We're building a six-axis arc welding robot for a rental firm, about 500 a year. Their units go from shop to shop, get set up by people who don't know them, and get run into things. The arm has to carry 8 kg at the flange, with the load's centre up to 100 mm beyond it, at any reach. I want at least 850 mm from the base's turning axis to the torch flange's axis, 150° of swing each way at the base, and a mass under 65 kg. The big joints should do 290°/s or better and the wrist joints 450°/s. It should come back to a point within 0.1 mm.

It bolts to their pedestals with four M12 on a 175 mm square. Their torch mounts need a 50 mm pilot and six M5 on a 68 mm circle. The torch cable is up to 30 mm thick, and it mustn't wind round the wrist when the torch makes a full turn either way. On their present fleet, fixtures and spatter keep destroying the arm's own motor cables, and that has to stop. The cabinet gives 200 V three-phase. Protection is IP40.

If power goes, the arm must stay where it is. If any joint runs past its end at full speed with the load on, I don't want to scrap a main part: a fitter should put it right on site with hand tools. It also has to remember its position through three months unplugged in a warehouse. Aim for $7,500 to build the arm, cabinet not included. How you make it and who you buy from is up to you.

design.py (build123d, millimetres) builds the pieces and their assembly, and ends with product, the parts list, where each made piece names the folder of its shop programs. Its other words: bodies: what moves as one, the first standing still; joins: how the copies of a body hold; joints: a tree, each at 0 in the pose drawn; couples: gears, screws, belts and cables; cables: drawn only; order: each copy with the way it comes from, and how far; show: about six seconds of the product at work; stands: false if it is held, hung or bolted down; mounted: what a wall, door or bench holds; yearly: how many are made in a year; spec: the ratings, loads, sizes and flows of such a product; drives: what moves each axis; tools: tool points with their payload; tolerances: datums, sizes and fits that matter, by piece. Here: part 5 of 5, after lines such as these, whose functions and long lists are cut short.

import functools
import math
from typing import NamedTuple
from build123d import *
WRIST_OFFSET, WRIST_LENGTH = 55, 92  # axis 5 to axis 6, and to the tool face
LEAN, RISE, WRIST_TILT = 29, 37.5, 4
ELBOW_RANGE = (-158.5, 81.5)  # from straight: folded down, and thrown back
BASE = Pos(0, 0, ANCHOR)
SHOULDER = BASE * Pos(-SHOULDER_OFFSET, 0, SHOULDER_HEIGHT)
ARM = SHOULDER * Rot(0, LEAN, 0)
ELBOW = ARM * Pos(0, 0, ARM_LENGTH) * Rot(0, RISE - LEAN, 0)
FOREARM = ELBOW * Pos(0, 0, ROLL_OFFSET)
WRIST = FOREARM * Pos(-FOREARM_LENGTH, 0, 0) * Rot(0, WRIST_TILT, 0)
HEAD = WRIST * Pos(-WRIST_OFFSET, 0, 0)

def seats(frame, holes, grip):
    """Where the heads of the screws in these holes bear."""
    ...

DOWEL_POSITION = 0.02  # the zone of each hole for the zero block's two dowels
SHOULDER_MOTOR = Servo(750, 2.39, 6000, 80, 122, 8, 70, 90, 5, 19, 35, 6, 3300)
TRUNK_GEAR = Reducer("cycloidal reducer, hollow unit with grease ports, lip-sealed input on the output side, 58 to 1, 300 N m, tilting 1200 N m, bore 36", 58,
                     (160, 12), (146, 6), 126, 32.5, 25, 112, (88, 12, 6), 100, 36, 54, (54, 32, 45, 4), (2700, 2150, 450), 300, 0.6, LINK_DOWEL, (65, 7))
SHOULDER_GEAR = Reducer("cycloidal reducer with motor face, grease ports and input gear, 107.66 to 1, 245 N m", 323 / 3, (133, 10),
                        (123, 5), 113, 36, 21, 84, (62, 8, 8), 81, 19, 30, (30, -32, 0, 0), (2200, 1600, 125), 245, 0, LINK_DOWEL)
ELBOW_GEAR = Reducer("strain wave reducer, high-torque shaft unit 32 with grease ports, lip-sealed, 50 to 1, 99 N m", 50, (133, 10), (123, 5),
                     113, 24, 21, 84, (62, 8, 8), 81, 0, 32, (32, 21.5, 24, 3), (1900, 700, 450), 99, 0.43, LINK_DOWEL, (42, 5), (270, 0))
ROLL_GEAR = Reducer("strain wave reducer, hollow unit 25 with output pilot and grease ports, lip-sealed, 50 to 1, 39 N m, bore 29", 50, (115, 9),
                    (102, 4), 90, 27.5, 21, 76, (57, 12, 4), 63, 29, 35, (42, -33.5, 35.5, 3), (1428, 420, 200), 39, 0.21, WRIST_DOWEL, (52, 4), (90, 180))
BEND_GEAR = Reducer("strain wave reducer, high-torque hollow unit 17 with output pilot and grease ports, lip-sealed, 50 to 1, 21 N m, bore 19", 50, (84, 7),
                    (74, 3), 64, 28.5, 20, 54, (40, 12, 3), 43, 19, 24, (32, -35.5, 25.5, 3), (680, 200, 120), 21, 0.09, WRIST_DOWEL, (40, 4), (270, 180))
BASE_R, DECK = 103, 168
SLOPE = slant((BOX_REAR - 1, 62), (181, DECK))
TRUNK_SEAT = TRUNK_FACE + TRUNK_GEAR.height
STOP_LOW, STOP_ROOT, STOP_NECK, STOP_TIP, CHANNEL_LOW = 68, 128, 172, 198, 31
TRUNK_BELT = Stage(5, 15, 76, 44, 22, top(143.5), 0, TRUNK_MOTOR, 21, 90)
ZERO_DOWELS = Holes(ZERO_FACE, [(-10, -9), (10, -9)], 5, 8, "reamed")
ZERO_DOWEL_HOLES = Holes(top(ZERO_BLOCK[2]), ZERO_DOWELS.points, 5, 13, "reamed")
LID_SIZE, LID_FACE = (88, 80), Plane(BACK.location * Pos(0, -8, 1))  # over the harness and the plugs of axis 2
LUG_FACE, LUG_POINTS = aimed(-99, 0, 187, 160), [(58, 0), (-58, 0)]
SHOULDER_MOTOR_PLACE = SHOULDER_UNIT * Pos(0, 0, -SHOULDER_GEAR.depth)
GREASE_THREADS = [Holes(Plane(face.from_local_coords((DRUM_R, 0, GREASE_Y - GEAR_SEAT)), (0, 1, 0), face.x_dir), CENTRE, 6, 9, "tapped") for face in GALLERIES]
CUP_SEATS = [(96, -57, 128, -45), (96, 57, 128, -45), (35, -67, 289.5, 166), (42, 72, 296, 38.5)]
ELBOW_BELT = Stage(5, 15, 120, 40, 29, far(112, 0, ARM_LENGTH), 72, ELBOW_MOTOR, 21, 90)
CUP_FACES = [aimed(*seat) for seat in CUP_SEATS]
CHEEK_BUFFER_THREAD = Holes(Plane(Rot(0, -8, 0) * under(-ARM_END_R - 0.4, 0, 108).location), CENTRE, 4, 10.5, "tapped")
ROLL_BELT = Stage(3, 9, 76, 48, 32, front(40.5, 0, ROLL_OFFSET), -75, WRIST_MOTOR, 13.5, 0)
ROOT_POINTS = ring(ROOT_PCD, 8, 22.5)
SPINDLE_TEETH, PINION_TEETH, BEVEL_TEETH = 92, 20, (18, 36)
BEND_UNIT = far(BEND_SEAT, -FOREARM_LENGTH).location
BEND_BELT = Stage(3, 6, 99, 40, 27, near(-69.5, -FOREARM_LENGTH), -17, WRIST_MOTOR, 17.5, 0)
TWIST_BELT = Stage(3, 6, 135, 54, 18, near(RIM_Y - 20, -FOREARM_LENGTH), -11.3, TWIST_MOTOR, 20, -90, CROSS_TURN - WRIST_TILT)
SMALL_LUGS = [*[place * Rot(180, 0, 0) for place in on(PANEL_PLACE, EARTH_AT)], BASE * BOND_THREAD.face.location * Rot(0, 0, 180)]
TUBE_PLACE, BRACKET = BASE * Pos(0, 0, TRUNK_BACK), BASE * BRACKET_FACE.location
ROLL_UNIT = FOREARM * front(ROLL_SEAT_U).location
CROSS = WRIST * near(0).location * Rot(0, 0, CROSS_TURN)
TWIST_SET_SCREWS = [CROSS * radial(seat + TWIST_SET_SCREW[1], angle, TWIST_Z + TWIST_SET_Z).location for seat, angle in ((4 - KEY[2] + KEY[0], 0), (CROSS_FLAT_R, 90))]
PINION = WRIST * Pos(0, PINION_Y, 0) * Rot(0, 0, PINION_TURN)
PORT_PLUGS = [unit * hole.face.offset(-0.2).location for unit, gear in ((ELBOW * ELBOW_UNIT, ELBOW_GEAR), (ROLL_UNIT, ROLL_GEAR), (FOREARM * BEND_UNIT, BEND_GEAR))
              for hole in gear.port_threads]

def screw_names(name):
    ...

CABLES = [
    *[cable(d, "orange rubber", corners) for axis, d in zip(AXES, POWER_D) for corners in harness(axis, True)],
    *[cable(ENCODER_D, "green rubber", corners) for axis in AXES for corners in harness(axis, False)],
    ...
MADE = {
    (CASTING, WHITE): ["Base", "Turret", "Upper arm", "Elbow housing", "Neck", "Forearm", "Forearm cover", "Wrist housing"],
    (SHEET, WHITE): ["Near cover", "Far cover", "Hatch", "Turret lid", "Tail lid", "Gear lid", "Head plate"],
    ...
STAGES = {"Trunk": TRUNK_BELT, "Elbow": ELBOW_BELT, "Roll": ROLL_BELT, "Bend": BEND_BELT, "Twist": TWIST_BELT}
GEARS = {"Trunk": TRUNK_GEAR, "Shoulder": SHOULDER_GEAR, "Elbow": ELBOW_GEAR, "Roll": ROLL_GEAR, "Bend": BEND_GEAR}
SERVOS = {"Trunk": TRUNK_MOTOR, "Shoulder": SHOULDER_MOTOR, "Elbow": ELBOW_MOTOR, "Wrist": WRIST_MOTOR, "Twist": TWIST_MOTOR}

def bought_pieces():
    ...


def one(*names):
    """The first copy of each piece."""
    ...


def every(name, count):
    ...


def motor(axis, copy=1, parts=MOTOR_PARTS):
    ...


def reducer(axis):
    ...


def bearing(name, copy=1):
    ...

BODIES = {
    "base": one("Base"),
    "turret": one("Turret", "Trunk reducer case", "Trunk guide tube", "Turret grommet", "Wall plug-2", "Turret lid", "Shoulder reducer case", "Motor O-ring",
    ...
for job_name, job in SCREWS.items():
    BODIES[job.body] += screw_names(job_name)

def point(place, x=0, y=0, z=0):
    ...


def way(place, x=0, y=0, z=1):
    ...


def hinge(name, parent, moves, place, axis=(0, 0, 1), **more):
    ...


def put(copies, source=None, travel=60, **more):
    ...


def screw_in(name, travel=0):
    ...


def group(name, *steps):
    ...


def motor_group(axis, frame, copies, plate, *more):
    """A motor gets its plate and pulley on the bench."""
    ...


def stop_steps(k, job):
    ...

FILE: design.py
def hub_steps(k, joint):
    return [put(f"Link dowel-{k + 1}", TO_FAR), put(f"Hub-{k}", TO_FAR), put([f"Link dowel-{2 * k + j}" for j in (2, 3)], TO_FAR, 50),
            screw_in(f"{joint} hub", 50), screw_in(f"{joint} output", 60)]


def support_steps(k, joint):
    return [put(bearing("Support", k), TO_NEAR, 50), put(f"Bearing retainer-{k}", TO_NEAR, 40), screw_in(f"{joint} retainer", 20)]


def stub_steps(k, joint):
    return [group(f"{joint} stub", put(f"Stub-{k}"), put(f"Stub liner-{k}", TO_NEAR, 40), put(f"Stub O-ring-{k}", TO_FAR, 15)),
            put(f"@{joint} stub", TO_NEAR, 70), screw_in(f"{joint} stub", 60)]


ABOVE, BELOW, TO_NEAR, TO_FAR = [0, 0, 1], [0, 0, -1], [0, -1, 0], [0, 1, 0]
AHEAD, BEHIND = way(FOREARM, -1, 0, 0), way(FOREARM, 1, 0, 0)
HEAD_UP, HEAD_DOWN = way(HEAD), way(HEAD, 0, 0, -1)
ORDER = [
    put("Base"),
    group("trunk reducer", put(reducer("Trunk")), put("Link dowel-1", BELOW, 25), put("Trunk guide tube", ABOVE, 125), screw_in("guide tube"),
          put(every("Grease plug", 4)[2:], ABOVE, 15)),
    group("turret", put("Turret"), put("@trunk reducer", BELOW, 90), screw_in("trunk reducer", 60), *support_steps(1, "shoulder")),
    put("@turret", ABOVE, 90), screw_in("trunk output", 190), put("Trunk pulley", BELOW, 190), screw_in("trunk pulley", 190),
    motor_group("Trunk", BASE, motor("Trunk"), "Trunk motor plate", put("Trunk belt", in_place="threaded")), put("@trunk motor", BELOW, 180),
    put(every("Clamp washer", 4), ABOVE, 40), screw_in("trunk motor plate", 70),
    put(every("Gallery O-ring", 2), TO_FAR, 50), put(reducer("Shoulder"), TO_FAR, 80), screw_in("shoulder reducer", 40),
    group("upper arm", put("Upper arm"), *[put(f"Stop cup-{k + 1}", way(ARM * face.location), 150) for k, face in enumerate(CUP_FACES)]),
    put("@upper arm", way(ARM), 200), *hub_steps(1, "shoulder"),
    group("shoulder motor", put(motor("Shoulder")), put("Motor O-ring", TO_FAR, 45)), put("@shoulder motor", TO_NEAR, 200),
    screw_in("shoulder motor", 180), screw_in("shoulder input", 60), put("Reducer end cap", TO_FAR, 50),
    put("Harness bracket", path=[way(BRACKET, -3, 0, 0), [0, -90, 0]]), screw_in("harness bracket", 100), *stub_steps(1, "shoulder"),

    motor_group("Roll", ELBOW, motor("Wrist", 1), "Roll motor plate"),
    group("roll drive", put("Roll housing"), put(reducer("Roll"), AHEAD), screw_in("roll reducer"),
          put("Roll pulley", BEHIND), screw_in("roll pulley"), put(every("Roll motor post", 2), BEHIND),
          put("@roll motor", BEHIND), screw_in("roll motor plate", 130), put("Roll belt", in_place="threaded")),
    group("elbow", put("Elbow housing"), put(reducer("Elbow"), TO_FAR, 80), screw_in("elbow reducer", 40),
          put("@roll drive", AHEAD, 190), screw_in("roll housing", 40),
          *support_steps(2, "elbow"), put("Dust ring", TO_NEAR, 15), put(every("Blanking plug", 2), BEHIND, 20)),
    put("@elbow", way(ARM), 220), *hub_steps(2, "elbow"), *stub_steps(2, "elbow"),
    put("Elbow pulley", TO_FAR), screw_in("elbow pulley", 50),
    motor_group("Elbow", ARM, motor("Elbow"), "Elbow motor plate"), put("@elbow motor", TO_FAR, 205),
    screw_in("elbow motor plate", 50), put("Elbow belt", in_place="threaded"),

    group("bend pulley", put("Bend pulley"), put(bearing("Cross", 1), TO_FAR, 20)),
    group("side lid", put("Side lid"), put("Cross shim", TO_NEAR, 35), put("Side lid O-ring", TO_NEAR, 25)),
    group("pinion shaft", put("Pinion shaft"), put(bearing("Pinion", 1), HEAD_UP), put(bearing("Pinion", 2), HEAD_UP),
          put("Bevel wheel", HEAD_UP, 30), put("Bevel wheel pin", way(PINION, -1, 0, 0), 40)),
    group("cross shaft", put("Cross shaft"), put("Bevel pinion", TO_FAR, 40), put("Bevel pinion pin", way(CROSS, -1, 0, 0), 30),
          put(bearing("Cross", 2), TO_FAR, 20)),
    group("spindle", put("Twist spindle"), put("Flange pin", HEAD_DOWN, 15)),
    group("head", put("Head cap"), put("Flange seal", HEAD_UP, 30), put(bearing("Twist"), HEAD_UP, 30), put("Clamp ring", HEAD_UP, 20),
          screw_in("clamp ring"), put("Cap O-ring", HEAD_UP, 20), put("@spindle", HEAD_UP, 40), put("Tool flange", HEAD_DOWN, 20), screw_in("tool flange", 20)),
    group("wrist housing", put("Wrist housing"), put("Cross shaft seal", TO_NEAR),
          put("Sleeve seal", HEAD_DOWN), put("Wrist grease plug", way(HEAD, -1, 0, 0), 20), put("Head plate", TO_NEAR, 15), screw_in("head plate")),
    motor_group("Bend", FOREARM, motor("Wrist", 2), "Wrist motor plate-1"), motor_group("Twist", FOREARM, motor("Twist"), "Wrist motor plate-2"),
    group("forearm", put("Forearm"), put("Link dowel-8", BEHIND, 20), put(reducer("Bend"), TO_FAR, 130),
          screw_in("bend reducer", 110), put("Wrist dowel-2", TO_FAR, 100),
          put("@wrist housing", TO_FAR, 140), screw_in("wrist", 90), put("Pinion shim", HEAD_UP, 100), put("@pinion shaft", HEAD_UP, 120),
          put("@cross shaft", TO_FAR, 160), put("@side lid", TO_FAR, 30), screw_in("side lid"),
          put("Gear lid O-ring", HEAD_UP, 30), put("Gear lid", HEAD_UP, 30), screw_in("gear lid", 30), put("@head", HEAD_DOWN), screw_in("head cap", 30),
          put("Spring washer", TO_NEAR, 40), put("Cross spring", TO_NEAR, 40), put("@bend pulley", TO_NEAR, 35), screw_in("bend pulley", 25),
          put("@bend motor", TO_NEAR, 140), screw_in("bend motor plate", 50), put("Bend belt", in_place="threaded"),
          put("Key", path=[way(CROSS, 2, 0, 0), way(CROSS, z=25)]), put("Twist pulley", TO_NEAR, 20),
          *[put(f"Twist set screw-{k + 1}", way(place), 12) for k, place in enumerate(TWIST_SET_SCREWS)],
          put("@twist motor", TO_NEAR, 140), screw_in("twist motor plate", 50), put("Twist belt", in_place="threaded"),
          put("Cable bush", BEHIND, 20)),  # the wrist motors go in with their cables plugged, and the slit bush is closed round these
    put("Wrist dowel-1", AHEAD, 20), put("Roll guide tube", AHEAD, 100), put("Neck", AHEAD, 30), screw_in("neck", 150), put("@forearm", AHEAD, 30),
    *[put(copy, path=[way(FOREARM, 20, 0, 0), way(FOREARM, 0, y / 2, z / 2)]) for copy, (y, z) in zip(screw_names("collar"), ROOT_POINTS)],

    # The forearm's cables have been drawn back along axis 4 and out at the tail; they are clipped to its lid, and go on through the stub to the coupler.
    group("tail lid", put("Tail lid"), put("Clip post-2", AHEAD, 15), screw_in("tail post"), put("Elbow cable clip-2", AHEAD, 15), screw_in("tail clip", 25)),
    put("@tail lid", BEHIND, 50), screw_in("tail lid"),
    put("Turret grommet", path=[[0, 0, 12], [25, 0, 0], way(LID_FACE.location, z=70)]),
    put([*every("Shoulder cable clip", 2), "Elbow cable clip"], TO_NEAR, 40), screw_in("arm clips", 30), screw_in("bracket clip", 40),
    put(["Coupler block", "Coupler plugs"], TO_NEAR, 40), screw_in("coupler", 40),
    group("near cover", put("Near cover"), put("Tie bar", TO_FAR, 15), screw_in("tie bar"), put("Hatch", TO_NEAR, 15), screw_in("hatch")),
    put("@near cover", TO_NEAR, 20), screw_in("near cover"), put("Far cover", TO_FAR, 20),
    screw_in("far cover"), put("Propping label-1", TO_NEAR, 20), put("Propping label-2", TO_FAR, 20),
    put("Forearm cover", TO_NEAR, 90), screw_in("forearm cover", 70),
    put("Turret lid", way(LID_FACE.location), 20), screw_in("turret lid"),
    put(every("Skirt lug", 2), way(LUG_FACE.location), 30),
    put("Trunk stop", path=[[0, 0, DECK - STOP_TIP], [0, 40, 0]]), screw_in("trunk stop", 40),
    *stop_steps(1, "near stop"), *stop_steps(2, "far stop"), put(every("Wall plug", 2), TO_NEAR, 60),
    *[put(f"Grease plug-{k + 1}", way(hole.face.location), 20) for k, hole in enumerate(GREASE_THREADS)],
    *[put(f"Port plug-{k + 1}", way(place), 30) for k, place in enumerate(PORT_PLUGS)],
    put(["Cheek buffer", "Cheek buffer stud"], way(ARM * CHEEK_BUFFER_THREAD.face.location), 20),
    group("floor plate", put("Floor plate"), put(every("Standoff", 4), ABOVE, 15),
          screw_in("board standoffs"), put("Junction board", ABOVE, 15), screw_in("board"),
          put("Clip post", ABOVE, 15), screw_in("clip post"), put("Base cable clip", ABOVE, 15), screw_in("base clip")),
    put("@floor plate", BELOW, 50), screw_in("floor plate"),
    # The board is plugged through the panel's window, with the panel held off on its service loops.
    group("panel", put("Connector panel"),
          *[put([f"Connector {part}-{k}" for part in ("housing", "insert", "levers", "grips")], way(SLOPE.location), 30) for k in (1, 2)],
          screw_in("connectors", 50),
          *[put(every(name, 2), way(SMALL_LUGS[0]), 20) for name in ("Panel earth lug", "Lock washer M4")], screw_in("panel earth", 20)),
    put("@panel", way(SLOPE.location), 30), screw_in("panel"),
    put("Panel earth lug-3", ABOVE, 40), put("Lock washer M4-3", ABOVE, 40), screw_in("bond", 40), put("Top lid", ABOVE, 20), screw_in("top lid"),
    group("battery", put("Battery plate"), put(["Battery case", "Battery cells", "Battery plug"], TO_FAR, 15), screw_in("battery")),
    put("@battery", TO_NEAR, 50), screw_in("battery plate", 30),
    put(every("Dowel", 2), TO_NEAR, 40), put("Zero block", TO_NEAR, 40), screw_in("zero block", 40), put("Rating plate", TO_NEAR, 40),
    screw_in("rating plate", 40), put("Frame earth lug", TO_NEAR, 30), put("Lock washer M6", TO_NEAR, 30), screw_in("earth", 30),
    *[put(copies[k::2], path=[[0, 0, 35], [0, side * 60, 0]])
      for copies in (every("Floor washer", 4), screw_names("floor bolts")) for k, side in enumerate((-1, 1))],
]

# Torque at each joint: the motor's, less the reducer's drag, through belt and gearing at 85 per cent; the motor gives three times its own for a moment.
# The 8 kg may have their centre up to 100 mm beyond the flange; at full reach that asks 212 N m of axis 2, 87 of axis 3 and 17.2 of axis 5. Speeds in degrees a second.
RATIOS = {"trunk": (TRUNK_GEAR.ratio + 1) * TRUNK_BELT.driven / TRUNK_BELT.driving, "shoulder": SHOULDER_GEAR.ratio,
          "elbow": (ELBOW_GEAR.ratio + 1) * ELBOW_BELT.driven / ELBOW_BELT.driving,
          "roll": ROLL_GEAR.ratio * ROLL_BELT.driven / ROLL_BELT.driving, "bend": BEND_GEAR.ratio * BEND_BELT.driven / BEND_BELT.driving,
          "twist": SPINDLE_TEETH / PINION_TEETH * BEVEL_TEETH[1] / BEVEL_TEETH[0] * TWIST_BELT.driven / TWIST_BELT.driving}
EFFICIENCY = 0.85


def drive(joint, servo, copy, speed, most=math.inf, **more):
    """most: the peak to which the controller holds the motor, for the sake of a reducer, a bearing, a belt or a stop."""
    gear = GEARS.get(joint.title())
    drag, lasting = (gear.drag * (gear.ratio + 1), gear.rated) if gear else (0, most)
    rated, peak = ((times * SERVOS[servo].torque * RATIOS[joint] - drag) * EFFICIENCY for times in (1, 3))
    return {"joint": joint, "by": motor(servo, copy, ("stator", "rotor")), "rated": round(min(rated, lasting), 1),
            "peak": round(min(peak, most), 1), "speed": speed, "brake": True, **more}


def belt_couple(axis, follows):
    return {"follows": f"{axis.lower()} rotor", "drive": follows, "between": one(f"{axis} motor pulley", f"{axis} pulley"), "belt": f"{axis} belt-1"}


def unit_couple(axis, follows, ratio, part="output"):
    return {"follows": follows, "drive": axis.lower(), "ratio": ratio, "between": one(f"{axis} reducer input", f"{axis} reducer {part}"), "unit": True}


def dowel_pair(holes):
    """Close positions for the holes of two round dowels."""
    return {"features": [{"at": point(place), "size": "H7", "position": DOWEL_POSITION} for place in seats(Pos(), holes, -holes.d / 2)]}


FOLD = 90 - (RISE - LEAN)  # how far the forearm stands folded from straight
product = {
    "name": "TS-950 six-axis arc welding robot",
    "yearly": 500,
    "pieces": {name: {"folder": name.lower().replace(" ", "_"), "material": material, "finish": finish}
               for (material, finish), names in MADE.items() for name in names} | bought_pieces(),
    "bodies": BODIES,
    # Dowels, spring pins, seals and rubber plugs are drawn at their nominal size, and are sold with their interference
    "joins": [[*one(a, b), how] for a, b, how in [
        ("Link dowel-8", "Forearm", "press"), ("Flange pin", "Twist spindle", "press"),
        *[(f"Link dowel-{k}", f"{axis} reducer output", "press") for k, axis in enumerate(("Trunk", "Shoulder", "Elbow"), 1)],
        *[(f"Link dowel-{k}", "Upper arm", "press") for k in range(4, 8)],
        *[pair for k, drum_piece, axis in ((1, "Turret", "Roll"), (2, "Elbow housing", "Bend")) for pair in (
            (f"Dowel-{k}", "Base", "press"), (f"Wrist dowel-{k}", f"{axis} reducer output", "press"),
            (f"Support bearing outer ring-{k}", drum_piece, "press"), (f"Stub liner-{k}", f"Stub-{k}", "press"), (f"Stub liner-{k}", f"Stub-{k}", "snap"),
            (f"Pinion bearing inner ring-{k}", "Pinion shaft", "press"), (f"Stop sleeve-{k}", f"Stop bush-{k}", "press"),
            (f"Skirt lug-{k}", "Turret", "press"), (f"Blanking plug-{k}", "Elbow housing", "press"))],
        *[(cup, "Upper arm", "press") for cup in every("Stop cup", len(CUP_SEATS))],
        ("Cross bearing outer ring-1", "Bend pulley", "press"), ("Cross bearing inner ring-2", "Cross shaft", "press"),
        ("Bevel pinion pin", "Cross shaft", "press"), ("Bevel wheel pin", "Pinion shaft", "press"),
        ("Cross shaft seal", "Wrist housing", "press"), ("Sleeve seal", "Wrist housing", "press"), ("Flange seal", "Head cap", "press"),
        ("Propping label-1", "Near cover", "glue"), ("Propping label-2", "Far cover", "glue"),
        ("Dust ring", "Elbow housing", "glue"), ("Reducer end cap", "Shoulder reducer output", "press"),
        ("Turret grommet", "Trunk guide tube", "press"), ("Cable bush", "Forearm", "press"),
        *[(f"Port plug-{k + 1}", f"{('Elbow', 'Roll', 'Bend')[k // 2]} reducer case", "glue") for k in range(len(PORT_PLUGS))],
        *[(plug, "Trunk reducer case", "glue") for plug in every("Grease plug", 4)[2:]],
        ("Wrist grease plug", "Wrist housing", "glue"), ("Wall plug-1", "Base", "glue"),
        *[(plug, "Turret", "glue") for plug in ("Wall plug-2", *every("Grease plug", 2))]]],
    # The ranges are the controller's. Axes 1 to 3 have a stop that yields, a degree or two past each end; the wrist axes have none.
    "joints": [
        hinge("trunk", "base", "turret", BASE * Pos(0, 0, TRUNK_SEAT), range=[-170, 170]),
        hinge("shoulder", "turret", "arm", SHOULDER, (0, 1, 0), range=[-155 - LEAN, 75 - LEAN]),
        hinge("elbow", "arm", "elbow", ELBOW, (0, 1, 0), range=[FOLD + angle for angle in ELBOW_RANGE]),
        hinge("roll", "elbow", "forearm", ROLL_UNIT, range=[-190, 190]),
        hinge("bend", "forearm", "wrist", WRIST, (0, 1, 0), range=[90 - WRIST_TILT - 140, 90 - WRIST_TILT + 100]),  # 240 degrees; the belly leaves the offset head more room below than above
        hinge("twist", "wrist", "spindle", HEAD, range=[-400, 400]),
        hinge("trunk input", "base", "trunk input", BASE * TRUNK_BELT.wheel), hinge("trunk rotor", "base", "trunk rotor", BASE * TRUNK_BELT.motor),
        hinge("shoulder rotor", "turret", "shoulder rotor", SHOULDER_MOTOR_PLACE),
        hinge("elbow input", "arm", "elbow input", ARM * ELBOW_BELT.wheel), hinge("elbow rotor", "arm", "elbow rotor", ARM * ELBOW_BELT.motor),
        hinge("roll input", "elbow", "roll input", ROLL_UNIT), hinge("roll rotor", "elbow", "roll rotor", ELBOW * ROLL_BELT.motor),
        hinge("bend input", "forearm", "bend input", FOREARM * BEND_UNIT), hinge("bend rotor", "forearm", "bend rotor", FOREARM * BEND_BELT.motor),
        hinge("pinion shaft", "wrist", "pinion shaft", PINION), hinge("cross shaft", "wrist", "cross shaft", CROSS),
        hinge("twist rotor", "forearm", "twist rotor", FOREARM * TWIST_BELT.motor),
    ],
    "couples": [
        unit_couple("Trunk", "trunk input", TRUNK_GEAR.ratio + 1, "case"), belt_couple("Trunk", "trunk input"),
        unit_couple("Shoulder", "shoulder rotor", SHOULDER_GEAR.ratio),
        unit_couple("Elbow", "elbow input", ELBOW_GEAR.ratio + 1, "case"), belt_couple("Elbow", "elbow input"),
        unit_couple("Roll", "roll input", -ROLL_GEAR.ratio), belt_couple("Roll", "roll input"),
        unit_couple("Bend", "bend input", -BEND_GEAR.ratio), belt_couple("Bend", "bend input"),
        {"follows": "pinion shaft", "drive": "twist", "ratio": -SPINDLE_TEETH / PINION_TEETH, "between": one("Pinion shaft", "Twist spindle")},
        {"follows": "cross shaft", "drive": "pinion shaft", "ratio": -BEVEL_TEETH[1] / BEVEL_TEETH[0], "between": one("Bevel pinion", "Bevel wheel")},
        belt_couple("Twist", "cross shaft"),
    ],
    "drives": [drive("trunk", "Trunk", 1, 326, 300), drive("shoulder", "Shoulder", 1, 326, 550), drive("elbow", "Elbow", 1, 510, 225),
               drive("roll", "Wrist", 1, 518), drive("bend", "Wrist", 2, 518, 44), drive("twist", "Twist", 1, 1040, 14, **{"with": "bend"})],
    "tools": [{"on": "Tool flange-1", "at": point(HEAD, z=-WRIST_LENGTH), "payload_kg": 8}],
    # The arm's dowel holes are drilled and reamed through those of each hub, which is numbered and stays with its bore.
    "tolerances": {"Base": dowel_pair(ZERO_DOWELS), "Zero block": dowel_pair(ZERO_DOWEL_HOLES), "together": [["Hub", "Upper arm"]]},
    "cables": CABLES,
    "order": ORDER,
    "show": [
        {"move": {"trunk": 40, "shoulder": -35, "elbow": -10, "roll": 30, "bend": 35, "twist": -90}, "seconds": 1.2},
        {"move": {"shoulder": -62, "elbow": -6, "roll": 45, "bend": 55}, "seconds": 0.8},
        {"move": {"trunk": -35, "roll": -45, "twist": 330}, "seconds": 2.4, "steady": True},
        {"move": {"shoulder": -30, "elbow": 15, "roll": 0, "bend": 90}, "seconds": 0.7},
        {"move": {"trunk": 0, "shoulder": 0, "elbow": 0, "bend": 0, "twist": 0}, "seconds": 1.1},
    ],
    "stands": False,
    "mounted": ["Base-1", *screw_names("floor bolts")],
    "spec": {"grams": 56000, "volts": 200, "watts": sum(stage.servo.watts for stage in STAGES.values()) + SHOULDER_MOTOR.watts, "ip": 40, "mates": [["Tool flange-1", "PCD 68"]]},
}
